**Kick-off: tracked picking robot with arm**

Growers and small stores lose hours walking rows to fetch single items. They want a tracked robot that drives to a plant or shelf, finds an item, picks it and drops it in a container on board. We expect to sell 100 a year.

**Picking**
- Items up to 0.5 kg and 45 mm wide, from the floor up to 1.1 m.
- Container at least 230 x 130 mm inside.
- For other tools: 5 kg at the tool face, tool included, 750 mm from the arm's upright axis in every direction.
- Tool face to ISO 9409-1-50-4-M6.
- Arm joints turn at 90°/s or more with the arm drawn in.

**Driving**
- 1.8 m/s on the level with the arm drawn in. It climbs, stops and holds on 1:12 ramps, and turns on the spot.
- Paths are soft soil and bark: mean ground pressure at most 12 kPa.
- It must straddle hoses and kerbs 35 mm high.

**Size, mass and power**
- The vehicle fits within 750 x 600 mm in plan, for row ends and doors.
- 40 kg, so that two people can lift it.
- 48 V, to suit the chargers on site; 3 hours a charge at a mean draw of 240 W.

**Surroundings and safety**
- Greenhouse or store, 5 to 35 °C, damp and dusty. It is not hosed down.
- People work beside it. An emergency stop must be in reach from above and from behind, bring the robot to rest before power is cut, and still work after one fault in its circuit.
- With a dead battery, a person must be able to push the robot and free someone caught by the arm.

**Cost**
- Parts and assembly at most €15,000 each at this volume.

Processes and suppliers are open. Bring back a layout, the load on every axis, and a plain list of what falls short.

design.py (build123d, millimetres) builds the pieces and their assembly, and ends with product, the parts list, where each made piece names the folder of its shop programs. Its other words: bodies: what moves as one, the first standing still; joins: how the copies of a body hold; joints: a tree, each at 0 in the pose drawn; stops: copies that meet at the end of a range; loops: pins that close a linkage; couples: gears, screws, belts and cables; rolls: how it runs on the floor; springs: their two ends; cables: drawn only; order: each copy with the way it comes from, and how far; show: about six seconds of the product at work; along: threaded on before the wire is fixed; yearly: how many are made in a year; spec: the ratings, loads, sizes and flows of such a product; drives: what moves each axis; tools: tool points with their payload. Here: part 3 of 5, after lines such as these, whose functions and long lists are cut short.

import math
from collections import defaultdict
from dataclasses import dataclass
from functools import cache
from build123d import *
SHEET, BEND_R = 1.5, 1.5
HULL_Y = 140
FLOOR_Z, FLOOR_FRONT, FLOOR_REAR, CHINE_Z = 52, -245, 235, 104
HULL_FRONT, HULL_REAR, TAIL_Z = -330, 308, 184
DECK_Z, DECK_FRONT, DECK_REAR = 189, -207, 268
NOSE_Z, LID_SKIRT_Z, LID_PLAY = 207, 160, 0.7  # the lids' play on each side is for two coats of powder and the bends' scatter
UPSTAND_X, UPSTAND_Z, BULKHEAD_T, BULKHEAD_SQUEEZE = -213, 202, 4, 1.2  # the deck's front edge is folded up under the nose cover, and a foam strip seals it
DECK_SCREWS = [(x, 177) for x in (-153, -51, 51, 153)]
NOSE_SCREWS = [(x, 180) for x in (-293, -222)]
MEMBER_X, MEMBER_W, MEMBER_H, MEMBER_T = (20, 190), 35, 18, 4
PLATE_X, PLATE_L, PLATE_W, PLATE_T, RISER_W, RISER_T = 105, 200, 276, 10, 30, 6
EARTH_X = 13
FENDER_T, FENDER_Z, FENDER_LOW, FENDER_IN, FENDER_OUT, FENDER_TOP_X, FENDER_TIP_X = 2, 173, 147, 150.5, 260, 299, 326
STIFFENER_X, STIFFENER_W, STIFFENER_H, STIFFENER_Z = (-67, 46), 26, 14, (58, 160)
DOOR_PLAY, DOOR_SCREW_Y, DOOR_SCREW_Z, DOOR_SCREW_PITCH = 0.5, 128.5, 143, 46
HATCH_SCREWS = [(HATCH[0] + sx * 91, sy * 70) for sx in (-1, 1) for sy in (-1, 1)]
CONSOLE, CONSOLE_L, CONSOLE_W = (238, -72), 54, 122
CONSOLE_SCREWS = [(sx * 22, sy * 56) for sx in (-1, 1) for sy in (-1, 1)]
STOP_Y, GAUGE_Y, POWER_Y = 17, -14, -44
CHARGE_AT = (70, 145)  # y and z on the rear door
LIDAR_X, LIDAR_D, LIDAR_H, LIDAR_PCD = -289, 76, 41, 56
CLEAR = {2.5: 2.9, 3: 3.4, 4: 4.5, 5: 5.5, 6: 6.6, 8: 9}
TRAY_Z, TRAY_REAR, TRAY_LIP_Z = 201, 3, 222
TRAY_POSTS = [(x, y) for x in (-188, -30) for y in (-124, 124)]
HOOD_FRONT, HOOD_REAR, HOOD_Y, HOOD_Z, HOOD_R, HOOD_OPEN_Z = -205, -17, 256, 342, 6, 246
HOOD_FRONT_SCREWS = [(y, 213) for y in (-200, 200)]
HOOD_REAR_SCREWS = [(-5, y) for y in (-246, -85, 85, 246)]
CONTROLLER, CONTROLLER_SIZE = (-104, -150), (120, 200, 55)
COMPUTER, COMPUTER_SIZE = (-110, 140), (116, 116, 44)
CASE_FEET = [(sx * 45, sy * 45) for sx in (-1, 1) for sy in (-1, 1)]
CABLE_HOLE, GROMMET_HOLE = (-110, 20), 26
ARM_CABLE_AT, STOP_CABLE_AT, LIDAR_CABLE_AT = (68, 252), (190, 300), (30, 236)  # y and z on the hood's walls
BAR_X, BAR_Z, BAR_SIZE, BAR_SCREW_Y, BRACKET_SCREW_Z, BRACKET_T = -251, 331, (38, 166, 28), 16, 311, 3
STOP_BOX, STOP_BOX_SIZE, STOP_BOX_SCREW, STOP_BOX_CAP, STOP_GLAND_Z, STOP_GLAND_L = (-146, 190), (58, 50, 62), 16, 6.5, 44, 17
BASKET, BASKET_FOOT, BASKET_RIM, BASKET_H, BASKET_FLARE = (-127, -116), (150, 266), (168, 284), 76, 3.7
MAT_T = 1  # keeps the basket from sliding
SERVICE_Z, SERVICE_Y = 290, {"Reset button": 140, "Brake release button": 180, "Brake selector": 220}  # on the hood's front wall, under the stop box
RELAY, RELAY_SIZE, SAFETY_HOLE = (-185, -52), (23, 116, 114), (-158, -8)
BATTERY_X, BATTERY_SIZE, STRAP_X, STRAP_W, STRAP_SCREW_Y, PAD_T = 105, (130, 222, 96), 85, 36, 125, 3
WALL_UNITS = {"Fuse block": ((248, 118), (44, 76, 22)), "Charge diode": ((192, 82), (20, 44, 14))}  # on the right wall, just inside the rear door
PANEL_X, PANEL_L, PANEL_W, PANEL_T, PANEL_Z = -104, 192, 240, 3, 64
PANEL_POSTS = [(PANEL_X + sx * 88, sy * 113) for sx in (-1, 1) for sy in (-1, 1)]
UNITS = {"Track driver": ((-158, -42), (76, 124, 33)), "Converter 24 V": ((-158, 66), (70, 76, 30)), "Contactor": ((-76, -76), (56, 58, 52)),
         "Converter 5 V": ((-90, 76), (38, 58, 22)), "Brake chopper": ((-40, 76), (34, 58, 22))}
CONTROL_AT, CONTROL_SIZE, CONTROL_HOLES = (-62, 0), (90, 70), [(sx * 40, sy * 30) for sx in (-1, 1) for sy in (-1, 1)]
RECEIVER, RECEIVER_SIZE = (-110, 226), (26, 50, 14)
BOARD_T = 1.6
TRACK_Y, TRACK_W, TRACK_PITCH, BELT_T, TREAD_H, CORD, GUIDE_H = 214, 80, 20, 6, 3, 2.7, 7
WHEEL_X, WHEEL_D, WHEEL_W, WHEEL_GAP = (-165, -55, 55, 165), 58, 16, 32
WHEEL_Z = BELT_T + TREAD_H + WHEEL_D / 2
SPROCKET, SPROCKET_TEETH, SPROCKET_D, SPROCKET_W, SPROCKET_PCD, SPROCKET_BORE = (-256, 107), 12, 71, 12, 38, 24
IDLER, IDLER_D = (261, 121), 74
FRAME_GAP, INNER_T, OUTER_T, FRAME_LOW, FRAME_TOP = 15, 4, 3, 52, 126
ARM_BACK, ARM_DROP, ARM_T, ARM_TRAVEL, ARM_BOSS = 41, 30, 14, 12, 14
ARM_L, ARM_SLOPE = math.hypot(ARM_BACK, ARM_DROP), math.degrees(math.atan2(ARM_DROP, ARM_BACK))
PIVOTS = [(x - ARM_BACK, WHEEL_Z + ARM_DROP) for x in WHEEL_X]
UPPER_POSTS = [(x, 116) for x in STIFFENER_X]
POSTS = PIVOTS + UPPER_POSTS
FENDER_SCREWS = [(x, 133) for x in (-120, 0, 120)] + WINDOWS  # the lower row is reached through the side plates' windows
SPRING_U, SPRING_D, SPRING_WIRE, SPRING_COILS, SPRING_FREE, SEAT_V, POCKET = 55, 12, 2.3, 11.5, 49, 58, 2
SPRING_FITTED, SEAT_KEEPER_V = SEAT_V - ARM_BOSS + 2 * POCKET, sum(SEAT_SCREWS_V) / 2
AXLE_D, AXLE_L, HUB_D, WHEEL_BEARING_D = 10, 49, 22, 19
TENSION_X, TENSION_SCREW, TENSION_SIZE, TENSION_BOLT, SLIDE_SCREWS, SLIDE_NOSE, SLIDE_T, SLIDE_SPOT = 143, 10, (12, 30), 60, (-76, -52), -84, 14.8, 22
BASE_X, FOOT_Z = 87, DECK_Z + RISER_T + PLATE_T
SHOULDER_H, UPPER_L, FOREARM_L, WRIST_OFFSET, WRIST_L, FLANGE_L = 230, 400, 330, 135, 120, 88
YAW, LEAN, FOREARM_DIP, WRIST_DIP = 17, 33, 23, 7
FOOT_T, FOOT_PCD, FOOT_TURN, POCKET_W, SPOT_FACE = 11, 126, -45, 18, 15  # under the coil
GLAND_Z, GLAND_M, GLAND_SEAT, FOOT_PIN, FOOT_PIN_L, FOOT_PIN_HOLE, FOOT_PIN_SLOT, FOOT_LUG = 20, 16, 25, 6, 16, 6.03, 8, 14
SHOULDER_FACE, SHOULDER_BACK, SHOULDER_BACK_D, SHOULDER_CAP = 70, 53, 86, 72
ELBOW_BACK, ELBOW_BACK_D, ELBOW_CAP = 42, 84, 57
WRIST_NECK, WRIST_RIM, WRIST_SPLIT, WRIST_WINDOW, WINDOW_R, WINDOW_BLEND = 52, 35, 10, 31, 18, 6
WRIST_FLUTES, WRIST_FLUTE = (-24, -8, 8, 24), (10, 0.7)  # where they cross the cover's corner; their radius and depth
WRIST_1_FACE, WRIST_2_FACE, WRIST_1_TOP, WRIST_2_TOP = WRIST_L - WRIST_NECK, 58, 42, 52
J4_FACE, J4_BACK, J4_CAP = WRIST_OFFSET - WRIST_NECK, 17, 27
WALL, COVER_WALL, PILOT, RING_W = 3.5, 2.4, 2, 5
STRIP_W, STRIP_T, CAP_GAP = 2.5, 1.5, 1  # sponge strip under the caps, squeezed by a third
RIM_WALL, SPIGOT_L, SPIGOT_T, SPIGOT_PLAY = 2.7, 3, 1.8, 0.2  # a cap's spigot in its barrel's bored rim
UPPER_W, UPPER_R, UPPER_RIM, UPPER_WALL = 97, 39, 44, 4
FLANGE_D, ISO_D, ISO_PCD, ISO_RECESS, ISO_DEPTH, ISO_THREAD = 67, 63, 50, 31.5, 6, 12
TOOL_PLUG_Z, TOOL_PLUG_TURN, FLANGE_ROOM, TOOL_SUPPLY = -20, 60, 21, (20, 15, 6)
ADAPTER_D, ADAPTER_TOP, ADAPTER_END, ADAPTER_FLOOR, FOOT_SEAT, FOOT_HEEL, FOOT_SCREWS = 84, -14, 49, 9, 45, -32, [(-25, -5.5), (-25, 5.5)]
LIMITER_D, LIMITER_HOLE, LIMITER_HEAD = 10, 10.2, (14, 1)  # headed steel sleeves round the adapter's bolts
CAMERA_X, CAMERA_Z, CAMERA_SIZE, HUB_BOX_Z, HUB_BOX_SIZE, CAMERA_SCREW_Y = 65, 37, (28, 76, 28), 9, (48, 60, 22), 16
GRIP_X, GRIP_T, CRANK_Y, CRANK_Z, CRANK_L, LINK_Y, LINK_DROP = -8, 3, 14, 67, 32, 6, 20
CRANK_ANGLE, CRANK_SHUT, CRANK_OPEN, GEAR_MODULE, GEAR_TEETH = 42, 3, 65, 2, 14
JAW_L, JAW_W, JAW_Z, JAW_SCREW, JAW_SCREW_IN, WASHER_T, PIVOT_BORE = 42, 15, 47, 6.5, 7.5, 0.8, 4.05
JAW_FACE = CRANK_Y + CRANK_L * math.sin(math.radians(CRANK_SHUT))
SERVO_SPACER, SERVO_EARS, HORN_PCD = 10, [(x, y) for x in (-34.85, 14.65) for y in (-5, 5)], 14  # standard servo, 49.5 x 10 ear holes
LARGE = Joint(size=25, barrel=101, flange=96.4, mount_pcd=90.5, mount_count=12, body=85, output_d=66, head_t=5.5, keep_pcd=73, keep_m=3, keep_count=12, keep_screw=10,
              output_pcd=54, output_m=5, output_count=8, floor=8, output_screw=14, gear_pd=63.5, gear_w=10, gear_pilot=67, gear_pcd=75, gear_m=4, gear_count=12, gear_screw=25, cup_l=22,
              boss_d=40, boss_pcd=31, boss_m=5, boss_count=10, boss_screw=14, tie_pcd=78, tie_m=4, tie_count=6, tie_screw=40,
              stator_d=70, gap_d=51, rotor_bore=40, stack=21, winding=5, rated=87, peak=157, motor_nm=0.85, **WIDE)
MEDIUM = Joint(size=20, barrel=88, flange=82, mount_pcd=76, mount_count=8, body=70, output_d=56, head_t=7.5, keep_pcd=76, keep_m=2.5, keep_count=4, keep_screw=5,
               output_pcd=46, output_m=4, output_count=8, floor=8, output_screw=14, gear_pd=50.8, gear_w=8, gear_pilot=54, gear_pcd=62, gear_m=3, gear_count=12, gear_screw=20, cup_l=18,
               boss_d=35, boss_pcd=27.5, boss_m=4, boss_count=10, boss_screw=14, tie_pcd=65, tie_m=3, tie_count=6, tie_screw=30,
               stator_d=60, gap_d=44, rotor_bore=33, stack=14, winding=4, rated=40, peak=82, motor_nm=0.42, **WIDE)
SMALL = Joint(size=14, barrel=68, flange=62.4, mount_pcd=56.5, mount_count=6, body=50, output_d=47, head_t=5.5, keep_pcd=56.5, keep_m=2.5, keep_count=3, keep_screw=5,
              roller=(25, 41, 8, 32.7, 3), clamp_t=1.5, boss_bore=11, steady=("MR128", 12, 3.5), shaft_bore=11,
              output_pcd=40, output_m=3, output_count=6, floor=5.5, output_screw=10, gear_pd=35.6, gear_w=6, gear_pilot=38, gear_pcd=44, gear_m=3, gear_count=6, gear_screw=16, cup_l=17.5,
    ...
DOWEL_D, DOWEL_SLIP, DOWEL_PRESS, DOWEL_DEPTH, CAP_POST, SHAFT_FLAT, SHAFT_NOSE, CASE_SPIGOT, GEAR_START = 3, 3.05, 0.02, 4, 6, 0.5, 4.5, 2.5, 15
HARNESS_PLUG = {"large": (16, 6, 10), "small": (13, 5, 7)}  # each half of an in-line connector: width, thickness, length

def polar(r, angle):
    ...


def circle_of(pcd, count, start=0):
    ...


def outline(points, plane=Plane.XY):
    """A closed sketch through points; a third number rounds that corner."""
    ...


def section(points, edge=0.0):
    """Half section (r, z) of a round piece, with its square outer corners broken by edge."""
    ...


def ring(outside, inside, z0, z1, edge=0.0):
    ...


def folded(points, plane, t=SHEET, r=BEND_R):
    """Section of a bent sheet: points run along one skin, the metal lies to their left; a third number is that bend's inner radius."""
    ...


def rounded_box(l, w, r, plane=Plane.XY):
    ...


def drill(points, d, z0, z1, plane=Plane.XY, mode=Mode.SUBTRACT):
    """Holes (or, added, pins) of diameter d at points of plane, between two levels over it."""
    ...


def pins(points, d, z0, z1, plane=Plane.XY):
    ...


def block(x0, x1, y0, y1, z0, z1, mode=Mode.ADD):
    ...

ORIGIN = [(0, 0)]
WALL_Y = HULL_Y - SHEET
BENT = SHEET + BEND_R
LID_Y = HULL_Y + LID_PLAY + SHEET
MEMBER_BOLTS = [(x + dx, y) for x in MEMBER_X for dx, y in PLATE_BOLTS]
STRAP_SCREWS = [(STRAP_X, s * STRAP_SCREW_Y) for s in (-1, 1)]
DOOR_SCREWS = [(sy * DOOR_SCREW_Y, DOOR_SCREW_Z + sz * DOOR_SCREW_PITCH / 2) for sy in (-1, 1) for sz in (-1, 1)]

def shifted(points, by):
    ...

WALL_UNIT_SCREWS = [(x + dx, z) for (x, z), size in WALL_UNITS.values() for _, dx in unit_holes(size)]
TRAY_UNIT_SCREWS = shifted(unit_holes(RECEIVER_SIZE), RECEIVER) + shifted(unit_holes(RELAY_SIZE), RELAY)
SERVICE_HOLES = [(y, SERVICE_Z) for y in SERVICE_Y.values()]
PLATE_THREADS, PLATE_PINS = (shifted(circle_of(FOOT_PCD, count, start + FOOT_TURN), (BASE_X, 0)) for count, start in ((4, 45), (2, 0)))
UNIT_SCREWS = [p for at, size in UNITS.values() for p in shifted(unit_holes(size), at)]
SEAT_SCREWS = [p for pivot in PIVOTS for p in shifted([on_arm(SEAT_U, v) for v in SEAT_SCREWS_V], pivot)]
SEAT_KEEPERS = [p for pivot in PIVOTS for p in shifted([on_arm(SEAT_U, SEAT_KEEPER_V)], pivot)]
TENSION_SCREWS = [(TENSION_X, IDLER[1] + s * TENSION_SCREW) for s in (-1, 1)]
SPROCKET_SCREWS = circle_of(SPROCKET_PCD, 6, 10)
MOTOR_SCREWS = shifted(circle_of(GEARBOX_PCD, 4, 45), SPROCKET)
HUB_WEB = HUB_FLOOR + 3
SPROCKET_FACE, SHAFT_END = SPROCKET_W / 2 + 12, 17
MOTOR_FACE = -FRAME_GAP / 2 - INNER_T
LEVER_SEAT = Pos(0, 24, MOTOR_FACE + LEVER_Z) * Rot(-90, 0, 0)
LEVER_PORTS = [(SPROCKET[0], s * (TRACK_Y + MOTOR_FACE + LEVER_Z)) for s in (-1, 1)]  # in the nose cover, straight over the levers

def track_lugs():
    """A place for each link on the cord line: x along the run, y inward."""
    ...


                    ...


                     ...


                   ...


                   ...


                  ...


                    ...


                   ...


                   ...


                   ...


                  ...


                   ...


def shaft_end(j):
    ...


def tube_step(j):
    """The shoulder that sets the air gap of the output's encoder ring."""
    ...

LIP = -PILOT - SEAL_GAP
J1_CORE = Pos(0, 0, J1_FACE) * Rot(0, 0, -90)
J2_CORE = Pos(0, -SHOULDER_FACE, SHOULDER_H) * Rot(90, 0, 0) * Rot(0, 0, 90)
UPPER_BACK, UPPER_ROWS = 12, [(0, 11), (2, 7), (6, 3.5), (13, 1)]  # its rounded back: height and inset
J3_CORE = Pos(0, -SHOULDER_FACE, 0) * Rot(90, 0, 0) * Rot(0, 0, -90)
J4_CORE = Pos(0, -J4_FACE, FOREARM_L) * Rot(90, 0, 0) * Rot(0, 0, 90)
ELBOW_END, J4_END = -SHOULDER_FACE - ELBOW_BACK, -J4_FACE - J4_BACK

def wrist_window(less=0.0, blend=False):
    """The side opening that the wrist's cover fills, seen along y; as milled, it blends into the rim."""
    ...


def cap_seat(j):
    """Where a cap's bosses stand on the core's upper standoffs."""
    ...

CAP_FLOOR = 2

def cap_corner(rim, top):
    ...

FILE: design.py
def cap_features(j, rim, top, d, crown=COVER_WALL):
    """A domed cap in its core's frame, from its edge at rim to its crown at top. Its spigot takes side knocks into the casting; the screws, loose in their holes, only draw it onto its gasket."""
    r, seat, corner, spigot, tip = d / 2, cap_seat(j), cap_corner(rim, top), d / 2 - RIM_WALL - SPIGOT_PLAY, rim + CAP_GAP + SPIGOT_L
    revolve(section([(0, top), (r * 0.55, top), (r - 0.7, top + 0.8, corner), (r, rim), (0, rim)]), Axis.Z)
    revolve(section([(0, top + crown), (r * 0.55, top + crown), (r - 0.7 - COVER_WALL, top + 0.8 + crown, corner - crown), (r - COVER_WALL, rim), (0, rim)]), Axis.Z, mode=Mode.SUBTRACT)
    revolve(section([(spigot - SPIGOT_T, rim - 1), (r - 1.5, rim - 3.5), (r - 1.5, rim), (spigot, rim), (spigot, tip - 0.6), (spigot - 0.6, tip), (spigot - SPIGOT_T, tip)]), Axis.Z)
    block(-r, 0, -8, 8, rim, tip, Mode.SUBTRACT)  # way for the harness
    pins(post_holes(j), 2 * j.post_m + 2.6, top + 1.6, seat)
    drill(post_holes(j), CLEAR[j.post_m] + 0.3, top, seat)
    drill(post_holes(j), 2 * j.post_m + 0.2, top - 1, seat - CAP_FLOOR)


@cache
def make_cap(j, rim, top, d):
    with BuildPart() as cap:
        cap_features(j, rim - CAP_GAP, top, d)
    return cap.part


@cache
def make_cap_gasket(j, rim, top, d):
    with BuildPart() as gasket:
        revolve(ring(d - 0.2, d - 0.2 - 2 * STRIP_W, rim - STRIP_T, rim), Axis.Z)
    return gasket.part


CAPS = {"Shoulder cap": (LARGE, -SHOULDER_FACE - SHOULDER_BACK, -SHOULDER_FACE - SHOULDER_CAP, SHOULDER_BACK_D),
        "Elbow cap": (MEDIUM, ELBOW_END, -SHOULDER_FACE - ELBOW_CAP, ELBOW_BACK_D), "Forearm cap": (SMALL, J4_END, -J4_FACE - J4_CAP, SMALL.barrel)}


def wrist_flute(turn, crest, corner, end):
    """A shallow groove that starts on the crown, widens over the corner and runs out along the side."""
    cutter, depth = WRIST_FLUTE
    r = SMALL.barrel / 2
    plane = Plane((*polar(r + cutter - depth, turn), 0), (*polar(1, turn / 3), 0), (*polar(1, turn / 3 - 90), 0))
    with BuildPart() as groove:
        with BuildLine(plane) as path:
            FilletPolyline((-2 * r - cutter, crest - cutter + depth / 2), (-0.4, crest - cutter + 2 * depth), (depth + 0.3, end), radius=cutter + corner)
        with BuildSketch(Plane(path.wire() @ 0, plane.z_dir, path.wire() % 0)):
            Circle(cutter)
        sweep(path=path.wire())
    return groove.part


@cache
def make_wrist_cover(face, top):
    r, rim, crest = SMALL.barrel / 2, -face - WRIST_RIM - CAP_GAP, -face - top
    edge, under = WRIST_WINDOW - face, r - WALL - 0.6
    with BuildPart() as cover:
        revolve(ring(2 * r, 2 * (r - COVER_WALL), rim, 0), Axis.Z)
        extrude(Pos(0, 0, -face) * wrist_window(CAP_GAP, True), 50, both=True, mode=Mode.INTERSECT)
        hook = [(r - 1.5, edge - 12), (r - 1.5, edge - 4), (under, edge - 4), (under, edge + 2), (under - 1, edge + 3.5), (under - 2, edge + 3.5), (under - 2, edge - 7)]
        revolve(Rot(0, 0, -15) * section(hook), Axis.Z, 30)  # the tongue's tip tucks under the casting
        cap_features(SMALL, rim, crest, 2 * r, COVER_WALL + 1)
        for turn in WRIST_FLUTES:
            add(wrist_flute(turn, crest, cap_corner(rim, crest), WRIST_WINDOW - face), mode=Mode.SUBTRACT)
    return cover.part


@cache
def make_wrist_gasket():
    """One strip, laid round the rim and along the window's edge, on which the cover's tongue bears."""
    x, z, d = WRIST_SPLIT, -WRIST_RIM, SMALL.barrel - 0.2
    with BuildPart() as gasket:
        extrude(folded([(d, WRIST_WINDOW), (x, WRIST_WINDOW, WINDOW_R - STRIP_T), (x, z, WINDOW_BLEND), (-d, z)], Plane.XZ, STRIP_T), d, both=True)
        revolve(ring(d, d - 2 * STRIP_W, -d, d), Axis.Z, mode=Mode.INTERSECT)
    return gasket.part


@cache
def make_flange_ring():
    with BuildPart() as band:
        revolve(ring(SMALL.barrel, SMALL.flange + 0.3, 0, RING_W), Axis.Z)
    return band.part


FLANGE_H, PLUG_PLANE = FLANGE_L - WRIST_2_FACE, Plane(Rot(0, 0, TOOL_PLUG_TURN) * Plane.YZ.location)


@cache
def make_tool_flange():
    """Its face is ISO 9409-1-50-4-M6: 63 h8 rim, 31.5 H7 recess, four M6 and a 6 H7 pin hole on a 50 circle."""
    j, r = SMALL, SMALL.output_d / 2 + 0.01
    with BuildPart() as flange:
        revolve(section([(0, FLANGE_ROOM), (13, FLANGE_ROOM), (13, 0), (r, 0), (r, -PILOT), (FLANGE_D / 2, -PILOT), (FLANGE_D / 2, FLANGE_H - ISO_DEPTH), (ISO_D / 2, FLANGE_H - ISO_DEPTH), (ISO_D / 2, FLANGE_H),
                         (ISO_RECESS / 2, FLANGE_H), (ISO_RECESS / 2, FLANGE_H - ISO_DEPTH), (0, FLANGE_H - ISO_DEPTH)], 0.4), Axis.Z)
        drill(output_holes(j), CLEAR[3], 0, j.floor)
        drill(output_holes(j), 6, j.floor, FLANGE_H)
        drill(dowel_hole(j), DOWEL_SLIP, 0, 6)
        drill(circle_of(ISO_PCD, 4, 45), 6, FLANGE_H - ISO_THREAD, FLANGE_H)
        drill([(-ISO_PCD / 2, 0)], 6, FLANGE_H - 7, FLANGE_H)
        drill([(0, FLANGE_H + TOOL_PLUG_Z)], 8, 10, FLANGE_D, PLUG_PLANE)
    return flange.part


@cache
def make_tool_supply():
    """Potted, and glued into the tool flange, which cools it."""
    with BuildPart() as module:
        extrude(rounded_box(*TOOL_SUPPLY[:2], 1.5), TOOL_SUPPLY[2])
    return module.part


@cache
def make_tool_plug():
    with BuildPart() as plug:
        revolve(section([(2.2, -8), (4, -8), (4, 0), (5, 0), (5, 10), (4, 12), (3.2, 24), (2.2, 24)]), Axis.Z)
    return plug.part


# ---------------------------------------------------------------- the tool, drawn from the flange's face: z outward, x ahead
CAMERA_SCREWS = [(s * CAMERA_SCREW_Y, z) for z in (CAMERA_Z, HUB_BOX_Z) for s in (-1, 1)]


@cache
def make_adapter():
    r, bore = ADAPTER_D / 2, FLANGE_D / 2 + 0.4
    with BuildPart() as adapter:
        revolve(section([(0, -3), (ISO_RECESS / 2 - 0.15, -3), (ISO_RECESS / 2 - 0.15, 0), (bore, 0), (bore, ADAPTER_TOP), (r, ADAPTER_TOP), (r, ADAPTER_END), (r - 3, ADAPTER_END),
                         (r - 3, ADAPTER_FLOOR), (0, ADAPTER_FLOOR)], 0.6), Axis.Z)
        pins([(-ISO_PCD / 2, 0)], 5.7, -4, 0)
        block(FOOT_HEEL + 1, GRIP_X - 8, -10.5, 10.5, ADAPTER_FLOOR, FOOT_SEAT)
        block(r - 2.5, CAMERA_X - 5, -8, 8, 0, ADAPTER_END - 6)
        extrude(rounded_box(2 * CAMERA_SCREW_Y + 14, ADAPTER_END, 3, Plane.YZ.offset(CAMERA_X).shift_origin((CAMERA_X, 0, ADAPTER_END / 2 - 2))), -6)
        drill(circle_of(ISO_PCD, 4, 45), LIMITER_HOLE, 0, ADAPTER_FLOOR)
        drill(FOOT_SCREWS, 4, FOOT_SEAT - 8, FOOT_SEAT)
        drill(CAMERA_SCREWS, 4, CAMERA_X - 6, CAMERA_X, Plane.YZ)
    return adapter.part


@cache
def make_limiter():
    """The bolt clamps it to the flange, and its head holds the adapter down."""
    (head, high), bore = LIMITER_HEAD, CLEAR[6] / 2
    with BuildPart() as limiter:
        revolve(section([(bore, 0), (LIMITER_D / 2, 0), (LIMITER_D / 2, ADAPTER_FLOOR), (head / 2, ADAPTER_FLOOR), (head / 2, ADAPTER_FLOOR + high), (bore, ADAPTER_FLOOR + high)], 0.3), Axis.Z)
    return limiter.part


@cache
def make_wrist_unit(size, lenses):
    """The depth camera, which looks along +z, or the tool interface with the camera's link and the servo's driver."""
    l, w, h = size
    with BuildPart() as unit:
        Box(l, w, h, align=(Align.MIN, Align.CENTER, Align.CENTER))
        fillet(unit.edges().filter_by(Axis.Z), 5)
        if lenses:
            pins([(l / 2, y) for y in (-25, 0, 25)], 19, h / 2, h / 2 + 4)
            drill([(l / 2, y) for y in (-25, 0, 25)], 12, h / 2 + 2, h / 2 + 4)
        screws = [(s * CAMERA_SCREW_Y, 0) for s in (-1, 1)]
        drill(screws, CLEAR[3], 0, l, Plane.YZ)
        drill(screws, 6.2, 12, l, Plane.YZ)
    return unit.part


EAR_SCREWS = [(-CRANK_Y - x, CRANK_Z + y) for x, y in SERVO_EARS]
FRAME_PIVOTS = [(CRANK_Y, CRANK_Z)] + [(s * LINK_Y, CRANK_Z + LINK_DROP) for s in (-1, 1)]


@cache
def make_gripper_frame():
    top, low = CRANK_Z - 12.5, CRANK_Z + LINK_DROP + 4.5
    with BuildPart() as frame:
        extrude(folded([(FOOT_HEEL, FOOT_SEAT), (GRIP_X, FOOT_SEAT), (GRIP_X, top + 1)], Plane.XZ, GRIP_T, GRIP_T), 10.5, both=True)
        extrude(outline([(-33, top, 3), (26, top, 3), (26, CRANK_Z + 10, 3), (10, low, 4), (-10, low, 4), (-33, CRANK_Z + 11, 3)], Plane.YZ.offset(GRIP_X)), -GRIP_T)
        through = (GRIP_X - GRIP_T, GRIP_X, Plane.YZ)
        drill([(-CRANK_Y, CRANK_Z)], 19, *through)
        drill(EAR_SCREWS + FRAME_PIVOTS, 3, *through)
        drill(FOOT_SCREWS, CLEAR[3], FOOT_SEAT, FOOT_SEAT + GRIP_T)
    return frame.part


def tooth_flanks(first, count):
    """Involute teeth, 20 degrees, from the one whose middle lies at first."""
    pitch = GEAR_MODULE * GEAR_TEETH / 2
    base, root, tip = pitch * math.cos(math.radians(20)), pitch - 1.2 * GEAR_MODULE, pitch + 0.85 * GEAR_MODULE
    involute = lambda r: math.degrees(math.tan(a := math.acos(base / r)) - a)
    half = lambda r: 90 / GEAR_TEETH - 0.5 + involute(pitch) - involute(max(r, base))
    radii = [root, base, pitch, (pitch + tip) / 2, tip]
    return [polar(r, first + 360 * k / GEAR_TEETH + s * half(r)) for k in range(count) for s in (-1, 1) for r in radii[::-s]]


@cache
def make_crank(driven):
    """Lies along +x from its pivot. The servo's crank has a tooth where its mate has a gap."""
    s, step = (-1 if driven else 1), 360 / GEAR_TEETH
    middle = s * (90 + CRANK_ANGLE)
    with BuildPart() as crank:
        with BuildSketch():
            add(outline([(0, 0), *(tooth_flanks(middle - 2 * step, 5) if driven else tooth_flanks(middle - 2.5 * step, 5))]))
            Circle(GEAR_MODULE * (GEAR_TEETH / 2 - 1.2) + 0.05)
            with Locations((CRANK_L / 2, 0)):
                SlotCenterToCenter(CRANK_L, 9)
        extrude(amount=GRIP_T)
        drill([(CRANK_L, 0)], PIVOT_BORE, 0, GRIP_T)
        drill(circle_of(HORN_PCD, 2, 90) + ORIGIN, CLEAR[3], 0, GRIP_T) if driven else drill(ORIGIN, PIVOT_BORE, 0, GRIP_T)
    return crank.part


@cache
def make_link():
    with BuildPart() as link:
        with BuildSketch():
            with Locations((CRANK_L / 2, 0)):
                SlotCenterToCenter(CRANK_L, 8)
        extrude(amount=GRIP_T)
        drill([(0, 0), (CRANK_L, 0)], PIVOT_BORE, 0, GRIP_T)
    return link.part


FINGER_PIVOTS = [(0, 0), (LINK_Y - CRANK_Y, LINK_DROP)]
JAW_SCREWS = [(JAW_SCREW_IN - JAW_FACE, JAW_Z + s * JAW_SCREW) for s in (-1, 1)]


@cache
def make_finger():
    """From its upper pivot: x outward, y toward the tip."""
    knee, edge, tip = LINK_Y - CRANK_Y, 0.3 - JAW_FACE, JAW_Z + JAW_L / 2
    with BuildPart() as finger:
        extrude(outline([(-3, -4.5, 3), (6.5, -4.5, 4), (knee + 5, LINK_DROP + 5), (edge + 11.5, JAW_Z + 10), (edge + 5, tip, 1), (edge, tip, 1), (edge, LINK_DROP + 4), (knee - 4.5, LINK_DROP - 2)]), GRIP_T / 2, both=True)
        drill(FINGER_PIVOTS, 3, -GRIP_T, GRIP_T)
        drill(JAW_SCREWS, CLEAR[3], -GRIP_T, GRIP_T)
    return finger.part


@cache
def make_jaw():
    """Half of a finger's pad: its gripping face is x = 0, and its flange lies on the finger at z = 0."""
    half = JAW_L / 2
    with BuildPart() as jaw:
        extrude(folded([(0, JAW_W), (0, 0), (12, 0)], Plane.XZ), half - 8, both=True)
        extrude(outline([(-half, BENT + 0.5), (half, BENT + 0.5), (half, 8), (half - 7, JAW_W), (7 - half, JAW_W), (-half, 8)], Plane.YZ), SHEET)
        drill([(y, 10) for y in (-12, 0, 12)], 3, 0, SHEET, Plane.YZ)
        drill([(JAW_SCREW_IN, s * JAW_SCREW) for s in (-1, 1)], CLEAR[3], 0, SHEET)
    return jaw.part


HORN_Z = SERVO_SPACER + 2.5 + GRIP_T + WASHER_T


@cache
def make_servo_case():
    """Standard servo; z = 0 is the underside of its ears, and the output's axis is z."""
    with BuildPart() as case:
        extrude(rounded_box(40.4, 20, 1.5, Plane((-10.1, 0, -26.7))), 36.7)
        extrude(rounded_box(56, 18, 1.5, Plane((-10.1, 0, 0))), 2.5)
        pins(ORIGIN, 13, 10, 11.6)
        drill(SERVO_EARS, 3.6, 0, 2.5)
        drill(ORIGIN, 6, 4, 11.6)
    return case.part


@cache
def make_servo_output():
    """The spline with its round metal horn."""
    with BuildPart() as output:
        revolve(section([(0, 4.1), (2.95, 4.1), (2.95, 11.9), (4.5, 11.9), (4.5, HORN_Z - 3), (9.1, HORN_Z - 3), (9.1, HORN_Z), (0, HORN_Z)]), Axis.Z)
        drill(circle_of(HORN_PCD, 2, 90), 3, HORN_Z - 3, HORN_Z)
    return output.part


# ---------------------------------------------------------------- where each copy stands, what it moves with, and the order of assembly
places, bodies = defaultdict(list), {"frame": []}
joins, joints, stops, couples, loops, springs, drives, cables = [], [], [], [], [], [], [], []
X, Y, Z = Vector(1, 0, 0), Vector(0, 1, 0), Vector(0, 0, 1)


def put(piece, body, *at):
    names = [f"{piece}-{len(places[piece]) + k + 1}" for k in range(len(at))]
    places[piece] += at or [Location()]
    names = names or [f"{piece}-1"]
    bodies.setdefault(body, []).extend(names)
    return names


def step(names, way=None, travel=30):
    return {"put": names} if way is None else {"put": names, "from": [round(v, 6) for v in way], "travel": travel}


def group(name, steps, way, travel):
    return [{"group": name, "steps": steps}, step(["@" + name], way, travel)]


def join(names, to, how):
    joins.extend([name, to[0], how] for name in names)
    return names


def facing(points, z, plane=Plane.XY, down=False):
    """Places at points of a plane, z over it, that look along its normal or against it."""
    plane = plane if isinstance(plane, Plane) else Plane(plane)
    return [plane.location * Pos(x, y, z) * Rot(180 * down, 0, 0) for x, y in points]


def fasten(piece, body, at, locked=True):
    """The step that puts screws, nuts or pins in along their own axis. Screws get thread lock, except under locknuts and in plastics that it would crack."""
    travel = int(piece.rpartition("x")[2]) + 4 if "screw M" in piece else 14
    return step(put(piece + ", thread lock" * (locked and "screw" in piece), body, *at), Plane(at[0]).z_dir, travel)


def pressed(piece, to, at, way=1):
    return step(join(put(piece, "frame", *at), to, "press"), Plane(at[0]).z_dir * way, 14)


def hinge(name, on, moves, at, travel=None):
    joints.append({"name": name, "type": "hinge", "on": on, "moves": moves, "at": list(at.position), "axis": list(Plane(at).z_dir), **({"range": travel} if travel else {})})


def outward(s):
    """The plane whose normal points out of the left (-1) or right (1) side; its y is the height times -s."""
    return Plane((0, 0, 0), (1, 0, 0), (0, s, 0))


def flank(points, y, s, down=False):
    return facing([(x, -s * z) for x, z in points], y, outward(s), down)


def build_hull():
    tub = put("Hull tub", "frame")
    steps = [step(tub), step(join(put("Front plate", "frame"), tub, "weld"), -X, 110),
             step(join(put("Battery tray", "frame", Pos(BATTERY_X, 0, FLOOR_Z + SHEET)), tub, "weld"), Z, 150),  # spot welds
             step(join(put("Cross member", "frame", *[Pos(x, 0, DECK_Z - SHEET) * Rot(180, 0, 90) for x in MEMBER_X]), tub, "weld"), Z, 30)]
    for s in (-1, 1):
        turn, inside = Rot(90 - 90 * s, 0, 0), HULL_REAR - 2 * SHEET
        angle = join(put("Door angle", "frame", Pos(HULL_REAR - SHEET, s * WALL_Y, DOOR_SCREW_Z) * turn), tub, "weld")
        steps += [step(join(put("Wall stiffener", "frame", *[Pos(x, s * WALL_Y, 0) * Rot(0, 0, 90 - 90 * s) for x in STIFFENER_X]), tub, "weld"), Y * -s, 16)]  # spot welds
        steps += [step(angle, X, 20), pressed("Clinch nut M4", angle, facing([p for p in DOOR_SCREWS if p[0] * s > 0], inside, Plane.YZ, True))]
        steps += [pressed("Clinch nut M4", tub, flank(DECK_SCREWS + NOSE_SCREWS, WALL_Y, s, True)), pressed("Clinch standoff M4x10", tub, flank(FENDER_SCREWS, WALL_Y, s), -1)]
        steps += [step(put("Grommet 60", "frame", *flank([SPROCKET], HULL_Y, s)), Y * s, 10)]
        # shims, picked after tub and lids are measured, fill the lids' play under each screw
        steps += [step(join(put("Lid shim", "frame", *flank(DECK_SCREWS + NOSE_SCREWS, HULL_Y, s)), tub, "glue"), Y * s, 10)]
    return steps + [pressed("Clinch standoff M4x12", tub, facing(PANEL_POSTS, FLOOR_Z), -1), pressed("Clinch nut M4", tub, facing(STRAP_SCREWS, FLOOR_Z, down=True)),
                    pressed("Clinch nut M3", tub, flank(WALL_UNIT_SCREWS, HULL_Y, 1))]


def wheel_set(name, carrier, holder, x, z, wheel):
    """The steps that put two bearings and their spacer in holder and an axle through them, and those that put a wheel on each end."""
    ends = [Pos(x, holder[1], z) * Rot(90 * s, 0, 0) for s in (-1, 1)]
    first, second, wheels = [], [], []
    for end in ends:
        seat = end * Pos(0, 0, ARM_T / 2)
        first.append(step(join(put("Wheel bearing outer ring", carrier, seat), holder[0], "press") + put("Wheel bearing inner ring", name, seat), Plane(end).z_dir, 10))
    first.insert(1, step(put("Bearing spacer", name, ends[0]), Plane(ends[1]).z_dir, 15))
    first.append(step(put("Axle", name, ends[0]), Y, AXLE_L))
    for k, end in enumerate(ends):
        hub, way = put("Wheel hub", name, end), Plane(end).z_dir
        wheels += join(put(wheel, name, end), hub, "press")
        second += group(f"{name} {k + 1}", [step(hub), step(wheels[-1:], -way, 30)], way, 25) + [fasten("Cap screw M5x10", name, [end * Pos(0, 0, HUB_WEB)])]
    hinge(name, carrier, name, ends[0])
    return first, second, wheels

def build_side(s):
    word, y, out = "left" if s < 0 else "right", s * TRACK_Y, Y * s
    flat = lambda x=0, z=0, dy=0: Pos(x, y + s * dy, z) * Rot(90, 0, 0)
    inner = put(f"Inner side plate {word}", "frame", flat(dy=-(FRAME_GAP + INNER_T) / 2))
    track = put("Track", "frame", flat())
    first_lug = track_lugs()[0].position - Vector(*SPROCKET)
    drive, turning = flank([SPROCKET], TRACK_Y, s)[0], f"{word} sprocket"
    clocked = drive * Rot(0, 0, -s * math.degrees(math.atan2(first_lug.Y, first_lug.X)))
    upright = drive * Rot(0, 0, 90 + 90 * s)
    motor = put("Track gearmotor case", "frame", upright) + put("Track gearmotor shaft", turning, clocked)
    steps = [step(inner), step(motor, -out, 40), fasten("Countersunk screw M4x12", "frame", flank(MOTOR_SCREWS, TRACK_Y - FRAME_GAP / 2, s)),
             step(put("Post", "frame", *flank(POSTS, HULL_Y, s)), -out, 25)]
    later, rolling = [], []
    for k, (pivot, x) in enumerate(zip(PIVOTS, WHEEL_X), 1):
        name, at = f"{word} swing arm {k}", flat(*pivot) * Rot(0, 0, -ARM_SLOPE)
        arm, up = put("Swing arm", name, at), Plane(at).y_dir
        hinge(name, "frame", name, at, [0, ARM_TRAVEL])
        bearings, ends, wheels = wheel_set(f"{word} road wheel {k}", name, (arm, y), x, WHEEL_Z, "Road wheel")
        coil = at * Pos(SPRING_U, ARM_BOSS - POCKET, 0) * Rot(-90, 0, 0)
        spring, seat = put("Suspension spring", name, coil), put("Spring seat", "frame", at)
        steps += group(name, [step(arm), step(join(put("Pivot bush", name, at), arm, "press"), out, 20)] + bearings, out, 60) + [step(spring, up, 6), step(seat, up, 25)]
        steps += [fasten("Button screw M4x16", "frame", flank([SEAT_KEEPERS[k - 1]], TRACK_Y + MOTOR_FACE, s, True))]
        springs.append({"copy": spring[0], "from": [name, list(coil.position)], "to": ["frame", list((coil * Pos(0, 0, SPRING_FITTED)).position)]})
        stops.extend([{"joint": name, "at": 0, "between": [arm[0], seat[0]]}, {"joint": name, "at": ARM_TRAVEL, "between": [arm[0], seat[0]]}])
        later += ends
        rolling.append((f"{word} road wheel {k}", wheels[0]))
    clamped, face, thread = (FRAME_GAP - SLIDE_T) / 2, TRACK_Y + FRAME_GAP / 2 + OUTER_T, [(y, IDLER[1])]
    slide = put("Idler slide", "frame", flat(*IDLER, clamped))
    bearings, ends, idlers = wheel_set(f"{word} idler", "frame", (slide, y + s * clamped), *IDLER, "Idler")
    steps += group(f"{word} idler slide", [step(slide)] + bearings, out, 40)
    steps += [step(put("Tension block", "frame", flat(TENSION_X, IDLER[1])), out, 20), fasten("Button screw M4x16", "frame", flank(TENSION_SCREWS, TRACK_Y + MOTOR_FACE, s, True)),
              step(put("Tension locknut", "frame", *facing(thread, TENSION_X - TENSION_SIZE[0] / 2, Plane.YZ, True)), Z, 30),
              step(put("Tension bolt", "frame", *facing(thread, IDLER[0] + SLIDE_NOSE - TENSION_BOLT, Plane.YZ, True)), -X, 50)]
    steps += [step(put("Outer side plate", "frame", flat(dy=(FRAME_GAP + OUTER_T) / 2)), out, 30), fasten("Button screw M5x10", "frame", flank(POSTS, face, s)),
              fasten("Cap screw M4x22", "frame", flank(SEAT_SCREWS, face, s)),
              fasten("Black button screw M5x16", "frame", flank([(IDLER[0] + x, IDLER[1]) for x in SLIDE_SCREWS], face, s))] + later + ends
    sprocket = put("Sprocket", turning, clocked)
    steps += group(turning, [step(put("Sprocket hub", turning, clocked)), step(sprocket, -out, 20),
                             fasten("Cap screw M4x22", turning, facing(SPROCKET_SCREWS, SPROCKET_FACE, clocked))], out, 30)
    steps += [fasten("Shaft end washer", turning, facing(ORIGIN, SPROCKET_FACE, clocked)), fasten("Black button screw M4x12", turning, facing(ORIGIN, SPROCKET_FACE + 1.5, clocked))]
    hinge(turning, "frame", turning, Pos(SPROCKET[0], y, SPROCKET[1]) * Rot(-90, 0, 0))
    drives.append({"joint": turning, "by": motor, "rated": 3.6, "peak": 10, "speed": 3000, "brake": True})
    couples.extend({"follows": name, "drive": turning, "between": [wheel, sprocket[0]], "belt": track[0]} for name, wheel in rolling + [(f"{word} idler", idlers[0])])
    screws = put("Cap screw M6x12, thread lock", "frame", *flank(PIVOTS, WALL_Y, s, True), *flank(UPPER_POSTS, WALL_Y - SHEET, s, True))
    return group(f"{word} side frame", steps, out, 90) + [{"put": screws, "path": [[0, -30 * s, 0], [0, 0, 20], [35, 0, 0], [0, 0, 150]]},
                                                          fasten("Track brake lever", "frame", [upright * LEVER_SEAT]), {"put": track, "in_place": "wound"}]


def build_electrics():
    top = PANEL_Z + PANEL_T
    board_at = shifted(CONTROL_HOLES, CONTROL_AT)
    panel = [step(put("Electrics panel", "frame", Pos(0, 0, PANEL_Z))), step([put(name, "frame", Pos(*at, top))[0] for name, (at, _) in UNITS.items()], Z),
             fasten("Button screw M3x6", "frame", facing(UNIT_SCREWS, top + 2)), fasten("Standoff M3x6", "frame", facing(board_at, top)),
             step(put("Control board", "frame", Pos(*CONTROL_AT, top + CAP_POST)), Z), fasten("Button screw M3x6", "frame", facing(board_at, top + CAP_POST + BOARD_T))]
    floor, base = FLOOR_Z + SHEET, FLOOR_Z + 2 * SHEET
    strap, pad = put("Battery strap", "frame", Pos(STRAP_X, 0, floor)), put("Battery pad", "frame", Pos(STRAP_X, 0, base + BATTERY_SIZE[2] - 0.8))
    return (group("electrics", panel, Z, 160) + [fasten("Button screw M4x8", "frame", facing(PANEL_POSTS, top))]
            + group("strap", [step(strap), step(join(pad, strap, "glue"), -Z, 110)], Z, 160) + [fasten("Button screw M4x6", "frame", facing(STRAP_SCREWS, base))]
            + [step([put(name, "frame", flank([at], WALL_Y, 1, True)[0] * Rot(0, 0, 90))[0] for name, (at, _) in WALL_UNITS.items()], -Y),
               step(put("Button screw M3x6", "frame", *flank(WALL_UNIT_SCREWS, WALL_Y - 2, 1, True)), -Y, 60)])


def build_battery():
    """Last of all, the battery slides in under its strap from the rear and is plugged in, and the door shuts on it."""
    door = put("Rear door", "frame")
    steps = [step(door), step(join(put("Battery stop", "frame"), door, "weld"), Z, 20), step(put("Charge socket", "frame", *facing([CHARGE_AT], HULL_REAR, Plane.YZ)), X, 30),
             fasten("Panel nut M16", "frame", facing([CHARGE_AT], HULL_REAR - SHEET, Plane.YZ, True))]
    return ([step(put("Battery", "frame", Pos(BATTERY_X, 0, FLOOR_Z + 2 * SHEET)), X, 290)] + group("door", steps, X, 150)
            + [fasten("Button screw M4x8", "frame", facing(DOOR_SCREWS, HULL_REAR, Plane.YZ))])


def build_covers():
    deck, under, face = put("Deck", "frame"), DECK_Z - SHEET, DECK_Z + SHEET
    screws = shifted(CONSOLE_SCREWS, CONSOLE)
    steps = group("deck", [step(deck), pressed("Clinch standoff M4x12", deck, facing(TRAY_POSTS, under), -1), pressed("Clinch nut M3", deck, facing(screws + HATCH_SCREWS, under, down=True)),
                           step(join(put("Deck gasket", "frame", Plane.YZ.offset(UPSTAND_X).location), deck, "glue"), Z, 20)], Z, 60)
    steps += group("hatch", [step(put("Hatch", "frame", Pos(0, 0, DECK_Z))), step(put("Grommet 26", "frame", Pos(*CABLE_HOLE, face)) + put("Grommet 16", "frame", Pos(*SAFETY_HOLE, face)), Z, 10)], Z, 20)
    steps += [fasten("Button screw M3x6", "frame", facing(HATCH_SCREWS, face))]
    steps += group("nose", [step(put("Nose cover", "frame")), step(put("Lidar", "frame", Pos(LIDAR_X, 0, NOSE_Z)), Z),
                            step(put("Lever plug", "frame", *facing(LEVER_PORTS, NOSE_Z)), Z, 10),
                            fasten("Button screw M3x6", "frame", facing(shifted(circle_of(LIDAR_PCD, 4, 45), (LIDAR_X, 0)), NOSE_Z - SHEET, down=True), False)], Z, 60)
    for s in (-1, 1):
        steps += [fasten("Button screw M4x8", "frame", flank(DECK_SCREWS + NOSE_SCREWS, LID_Y, s)), step(put("Fender", "frame", Rot(0, 0, 90 - 90 * s)), Z, 125),
                  fasten("Button screw M4x8", "frame", flank(FENDER_SCREWS, FENDER_IN, s))]
    at = lambda y, z=face: Pos(CONSOLE[0], CONSOLE[1] + y, z)
    steps += group("console", [step(put("Console", "frame", at(0, DECK_Z))), step(put("Rear stop button", "frame", at(STOP_Y)) + put("Rear stop mushroom", "frame", at(STOP_Y, face + 12)), Z),
                               step(put("Charge gauge", "frame", at(GAUGE_Y)) + put("Power button", "frame", at(POWER_Y)), Z),
                               fasten("Panel nut M16", "frame", [at(y, DECK_Z) * Rot(180, 0, 0) for y in (STOP_Y, POWER_Y)]),
                               fasten("Panel nut M22", "frame", [at(GAUGE_Y, DECK_Z) * Rot(180, 0, 0)])], Z, 40)
    steps += [fasten("Button screw M3x6", "frame", facing(screws, face)), step(put("Riser", "frame", *[Pos(x, 0, DECK_Z) for x in MEMBER_X]), Z)]
    plate = put("Arm plate", "frame", Pos(0, 0, DECK_Z + RISER_T))
    steps += group("arm plate", [step(plate), pressed("Dowel pin 6x16", plate, facing(PLATE_PINS, DECK_Z + RISER_T))], Z, 30)
    return steps + [fasten("Cap screw M4x22", "frame", facing(MEMBER_BOLTS, FOOT_Z)), fasten("Button screw M4x8", "frame", flank([(EARTH_X, FOOT_Z - PLATE_T / 2)], PLATE_W / 2, -1))]


def build_housing():
    tray, hood, under = put("Tray", "frame"), put("Hood", "frame"), TRAY_Z - SHEET
    steps = group("tray", [step(tray), pressed("Clinch nut M4", tray, facing(HOOD_REAR_SCREWS, under, down=True)), pressed("Clinch nut M3", tray, facing(TRAY_UNIT_SCREWS, under, down=True)),
                           step(put("Grommet 26", "frame", Pos(*CABLE_HOLE, TRAY_Z)) + put("Grommet 16", "frame", Pos(*SAFETY_HOLE, TRAY_Z)), Z, 10), step(put("Safety relay", "frame", Pos(*RELAY, TRAY_Z)), Z),
                           step([put(name, "frame", Pos(*at, TRAY_Z) * Rot(0, 0, turn))[0] for name, at, turn in (("Arm controller", CONTROLLER, 0), ("Computer", COMPUTER, 180), ("Radio receiver", RECEIVER, 0))], Z),
                           fasten("Button screw M4x8", "frame", facing(shifted(CASE_FEET, CONTROLLER) + shifted(CASE_FEET, COMPUTER), under, down=True)),
                           fasten("Button screw M3x6", "frame", facing(TRAY_UNIT_SCREWS, TRAY_Z + 2), False)], Z, 60) + [fasten("Button screw M4x8", "frame", facing(TRAY_POSTS, TRAY_Z))]
    bracket_screws, box_top = [(s * BAR_SCREW_Y, BRACKET_SCREW_Z) for s in (-1, 1)], HOOD_Z + STOP_BOX_SIZE[2]
    parts = [step(hood)] + [step(join(put("Vent panel", "frame", Pos((HOOD_FRONT + HOOD_REAR) / 2, y, 0) * Rot(90, 0, 0)), hood, "weld"), way, 10) for y, way in ((SHEET - HOOD_Y, -Y), (HOOD_Y, Y))]
    parts += [pressed("Clinch nut M4", hood, facing(HOOD_FRONT_SCREWS + bracket_screws, HOOD_FRONT + SHEET, Plane.YZ)),
              step(put("Grommet 26", "frame", *facing([ARM_CABLE_AT], HOOD_REAR, Plane.YZ)) + put("Grommet 16", "frame", *facing([STOP_CABLE_AT], HOOD_REAR, Plane.YZ)), X, 10),
              step(put("Grommet 16", "frame", *facing([LIDAR_CABLE_AT], HOOD_FRONT, Plane.YZ, True)), -X, 10),
              step(put("Stop box", "frame", Pos(*STOP_BOX, HOOD_Z)) + put("Stop box collar", "frame", Pos(*STOP_BOX, box_top)) + put("Stop box mushroom", "frame", Pos(*STOP_BOX, box_top + 10))
                   + put("Stop box gland", "frame", *facing([(STOP_BOX[1], HOOD_Z + STOP_GLAND_Z)], STOP_BOX[0] + STOP_BOX_SIZE[0] / 2, Plane.YZ)), Z),
              fasten("Button screw M4x8", "frame", facing([(STOP_BOX[0] + s * STOP_BOX_SCREW, STOP_BOX[1]) for s in (-1, 1)], HOOD_Z - SHEET, down=True), False)]
    parts += [step([put(name, "frame", *facing([(y, SERVICE_Z)], HOOD_FRONT, Plane.YZ, True))[0] for name, y in SERVICE_Y.items()], -X),
              {"put": put("Panel nut M16", "frame", *facing(SERVICE_HOLES, HOOD_FRONT + SHEET, Plane.YZ)), "path": [[40, 0, 0], [0, 0, -120]]}]
    parts += group("front camera", [step(put("Camera bracket", "frame")), step(put("Front camera", "frame", Pos(BAR_X, 0, BAR_Z)), Z),
                                    fasten("Button screw M4x8", "frame", facing([(BAR_X, s * BAR_SCREW_Y) for s in (-1, 1)], BAR_Z - BRACKET_T, down=True), False)], -X, 20)
    parts += [fasten("Button screw M4x8", "frame", facing(bracket_screws, HOOD_FRONT - BRACKET_T, Plane.YZ, True))]
    mat, basket = join(put("Basket mat", "frame", Pos(*BASKET, HOOD_Z)), hood, "glue"), put("Basket", "frame", Pos(*BASKET, HOOD_Z + MAT_T))
    handles = put("Basket handle", "frame", *[Pos(BASKET[0], BASKET[1] + s * (BASKET_RIM[1] / 2 - 4), HOOD_Z + MAT_T + BASKET_H) for s in (-1, 1)])
    return steps + group("hood", parts + [step(mat, Z, 10)], Z, 90) + [fasten("Black button screw M4x8", "frame", facing(HOOD_FRONT_SCREWS, HOOD_FRONT - SHEET, Plane.YZ, True)),
                                                  fasten("Black button screw M4x8", "frame", facing(HOOD_REAR_SCREWS, TRAY_Z + SHEET)), step(join(basket, mat, "rests") + handles, Z, 20)]


def board_place(j, at):
    return at * Pos(0, 0, j.board_z) * Rot(180, 0, 0)


def build_core(name, j, housing, at, link, turned, travel, casting, capped=True, inverted=False):
    """One joint core: at places its fixed side in the housing's body, turned its output on the link's."""
    n, up, rotor = j.size, Plane(at).z_dir, f"{name} rotor"
    fixed = lambda piece, *moves: put(f"{piece} {n}", housing, *[at * move for move in moves or [Location()]])
    spins = lambda piece, move=Location(): put(f"{piece} {n}", rotor, at * move)
    output = lambda piece, move=Location(): put(f"{piece} {n}", link, turned * move)
    behind = lambda points, z: facing(points, z, at, True)
    case, shaft, front, hub, tube = fixed("Motor case"), spins("Rotor shaft"), fixed("Front flange"), output("Output hub"), output("Cable tube")
    stator, magnets, cam, cup = join(fixed("Motor stator"), case, "glue"), join(spins("Motor rotor"), shaft, "glue"), join(spins("Wave generator"), shaft, "press"), output("Flexspline")
    bearings, size = [], "small" if j is SMALL else "large"
    for z in (j.front_z, j.back_z):
        seat = Pos(0, 0, z - j.bearing[3])
        bearings.append(join(put(f"Bearing {j.bearing[0]} inner ring", rotor, at * seat), shaft, "press") + put(f"Bearing {j.bearing[0]} outer ring", housing, at * seat))
    join(bearings[0][1:], front, "press")
    join(bearings[1][1:], case, "glue")  # a sliding fit with retaining compound, while the wave washer preloads it
    tail = Pos(0, 0, shaft_end(j))
    steady = join(put(f"Bearing {j.steady[0]} outer ring", rotor, at * tail), shaft, "press") + join(put(f"Bearing {j.steady[0]} inner ring", link, turned * tail), tube, "glue")
    # No press goes through the balls: the front bearing is pushed in by its outer ring, then its inner ring is backed through the seal's bore while the shaft goes in.
    # The shaft's tail is backed while the wave generator goes on; brake hub, encoder rings and cable tube slide on and are bonded.
    spindle = [step(shaft), step(magnets, -up, 60), step(bearings[1], -up, 35), step(steady, -up, 12),
               step(join(put(f"Tube seal {size}", rotor, at * Pos(0, 0, j.cam_z + SHAFT_NOSE)), shaft, "press"), up, 12)]
    # the shaft seals grip by the oversize that they are sold with, and are drawn at their nominal sizes
    drive = [step(front), step(bearings[0], -up, 15)] + group(f"{name} spindle", spindle, -up, 35) + [step(join(fixed("Shaft seal"), front, "press"), up, 25), step(cam, up, 20)]
    drive += [{"put": join(put(f"Circlip {j.bearing[1] - 1}", rotor, at * Pos(0, 0, j.cam_z)), shaft, "snap"), "in_place": "opened"}]
    shell = [step(case), step(fixed("Wave washer"), up, 45), step(stator + fixed("Motor winding", Pos(0, 0, j.stack_z), Pos(0, 0, j.stack_z - j.stack - j.winding)), up, 40),
             step(join(put("Lead bush", housing, *facing(lead_hole(j), j.rear_z, at)), case, "glue"), -up, 10)]
    race = Pos(0, 0, j.race_end)
    steps = [step(fixed("Gear housing")), step(put(f"Output bearing outer ring {size}", housing, at * race) + put(f"Output bearing inner ring {size}", link, turned * race), up, 15),
             step(fixed("Bearing retainer", Pos(0, 0, j.race_top)), up, 10), fasten(f"Cap screw M{j.keep_m}x{j.keep_screw}", housing, facing(keep_holes(j), j.flange_top, at))]
    # The hub takes its dowel on the bench, with its back on the anvil.
    steps += group(f"{name} hub", [step(hub), step(join(put("Dowel pin 3x8", link, *facing(dowel_hole(j), -DOWEL_DEPTH, turned)), hub, "press"), up, 10)], up, 25)
    steps += [step(output("Clamp plate", Pos(0, 0, j.boss_z)), -up, 35), step(cup, -up, 35),
              fasten(f"Cap screw M{j.boss_m}x{j.boss_screw}", link, facing(boss_holes(j), j.boss_z - j.boss_t, turned, True)), step(fixed("Circular spline"), -up, 20)]
    steps += group(f"{name} drive", drive, -up, 25) + [fasten(f"Cap screw M{j.gear_m}x{j.gear_screw}", housing, behind(gear_holes(j), j.gear_head_z))]
    steps += group(f"{name} stator", shell, -up, 60) + [fasten(f"Cap screw M{j.tie_m}x{j.tie_screw}", housing, behind(tie_holes(j), j.tie_head_z)), step(join(tube, hub, "glue"), -up, 125)]
    board = put(f"Joint driver board {size}", housing, board_place(j, at))
    steps += [step(fixed("Brake") + join(spins("Brake disc"), shaft, "glue"), -up, 30),
              step(join(spins("Rotor encoder ring", Pos(0, 0, shaft_end(j))), shaft, "glue"), -up, 15), step(fixed("Encoder reader"), -up, 15),
              fasten(BRAKE_SCREW[n], housing, behind(brake_holes(j), j.reader_z - BOARD_T)),
              step(join(output("Output encoder ring", Pos(0, 0, tube_step(j) - 1.8)), tube, "glue"), -up, 10),
              fasten(f"Standoff M{j.post_m}x{j.post_l}", housing, behind(post_holes(j), j.rear_z)), step(board, -up, 10),
              step(join(put(f"Harness guard {size}", housing, board_place(j, at)), board, "glue"), -up, 10),
              fasten(f"Standoff M{j.post_m}x{CAP_POST}" if capped else "Button screw M3x6", housing, behind(post_holes(j), j.board_z - BOARD_T))]
    hinge(name, *((link, housing) if inverted else (housing, link)), at, travel)
    hinge(rotor, housing, rotor, at)
    couples.append({"follows": rotor, "drive": name, "ratio": j.ratio if inverted else -j.ratio, "between": cam + cup, "unit": True})
    drives.append({"joint": name, "by": stator + magnets, "rated": j.rated, "peak": j.peak, "speed": 100, "brake": True})
    return ([step(join(put("Dowel pin 3x8", housing, *facing(clock_hole(j), j.seat - DOWEL_DEPTH, at)), casting, "press"), up, 20)]
            + group(f"{name} core", steps, up, 140) + [fasten("Cap screw M3x14", housing, facing(mount_holes(j), j.flange_top, at))])


BRAKE_SCREW = {25: "Cap screw M3x22", 20: "Cap screw M3x22", 14: "Cap screw M2.5x20"}
BASE_AT = Pos(BASE_X, 0, FOOT_Z)
FOOT_AT = BASE_AT * Rot(0, 0, FOOT_TURN)
LINK_1 = BASE_AT * Rot(0, 0, -YAW)
LINK_2 = LINK_1 * Pos(0, 0, SHOULDER_H) * Rot(0, -LEAN, 0)
ELBOW_BEND, WRIST_BEND = 90 + FOREARM_DIP - LEAN, WRIST_DIP - FOREARM_DIP
LINK_3 = LINK_2 * Pos(0, 0, UPPER_L) * Rot(0, -ELBOW_BEND, 0)
WRIST_AXES = LINK_3 * Pos(0, -WRIST_OFFSET, FOREARM_L) * Rot(0, -WRIST_BEND, 0)
LINK_4 = WRIST_AXES * Rot(0, 0, -90)
LINK_5 = WRIST_AXES * Pos(0, 0, WRIST_L) * Rot(0, -90, 0)
TOOL = LINK_5 * Pos(0, 0, FLANGE_L)
UPPER_AT = LINK_2 * Pos(0, -SHOULDER_FACE, 0) * Rot(90, 0, 0) * Rot(0, 0, 90)
J1_AT, J2_AT, J3_AT, J4_AT = FOOT_AT * J1_CORE, LINK_1 * J2_CORE, LINK_3 * J3_CORE, LINK_3 * J4_CORE
J5_AT, J6_AT = LINK_4 * Pos(0, 0, WRIST_1_FACE), LINK_5 * Pos(0, 0, WRIST_2_FACE)
# The ranges are the arm's own; on this chassis its controller must also keep it off basket, hull and floor.
FULL_TURNS = lambda angle: [-360 - angle, 360 - angle]


def board_edge(j):
    """Where the harness passes a driver board."""
    return -j.board_d / 2 + (-2.2 if j is SMALL else 2.2)


def midway(start, end):
    """The middle of a straight run of the harness, with z along it and x upward."""
    way = (end.position - start.position).normalized()
    return Plane((start.position + end.position) / 2, Z - way * way.Z, way).location


# The harness is made of leads that plug into each other: one for each core, threaded and tested with it on the bench, and one along the upper arm.
UPPER_LEVEL = (UPPER_BACK + UPPER_RIM) / 2
FOOT_RUN, NECK_RUN = (FOOT_AT * Pos(0, 62, GLAND_Z), FOOT_AT * Pos(0, 30, 4)), (J1_AT * Pos(0, 0, 26), J2_AT * Pos(-56, 0, LARGE.rear_z - 6))
along_upper_arm = lambda x, y=0: UPPER_AT * Pos(x, y, UPPER_LEVEL) * Rot(0, 90, 180)
beside_brake = lambda at: at * Pos(board_edge(SMALL), 0, SMALL.rear_z - 9) * Rot(180, 0, 0)
COUPLINGS = {"base": ("large", "frame", midway(*FOOT_RUN)), "shoulder": ("large", "shoulder", midway(*NECK_RUN)),
             "upper arm": ("large", "upper arm", along_upper_arm(22)), "elbow": ("large", "upper arm", along_upper_arm(UPPER_L - 68)),
             "wrist 1": ("small", "forearm", beside_brake(J4_AT)), "wrist 2": ("small", "wrist 1", beside_brake(J5_AT)), "flange": ("small", "wrist 2", beside_brake(J6_AT)),
             "tool": ("small", "tool", J6_AT * Pos(0, 0, FLANGE_ROOM - TOOL_SUPPLY[2] - HARNESS_PLUG["small"][2]) * Rot(0, 0, TOOL_PLUG_TURN + 180))}
WRIST_FUSE_AT = along_upper_arm(UPPER_L - 27, 12)


def coupling(name):
    size, body, at = COUPLINGS[name]
    return put(f"Harness connector {size}", body, at)


def close_core(j, body, at, cap, casting, wrist_at=None):
    """A barrel's gasket and cap."""
    gasket, back = put("Wrist gasket", body, wrist_at) if wrist_at else put(f"{cap} gasket", body, at), -Plane(at).z_dir
    return [step(join(gasket, casting, "glue"), back, 80 if wrist_at else 20), step(put(cap, body, at), back, 80 if wrist_at else 20),
            fasten(f"Black cap screw M{j.post_m}x6", body, facing(post_holes(j), cap_seat(j) - CAP_FLOOR, at, True), False)]


def felt(j, body, at, lip, z=LIP):
    """The seal on a turning seam."""
    return step(join(put(f"Seam seal {j.size}", body, at * Pos(0, 0, z)), lip, "glue"), Plane(at).z_dir, 10)


def bolt_on(j, body, at):
    return fasten(f"Cap screw M{j.output_m}x{j.output_screw}", body, facing(output_holes(j), j.floor, at))
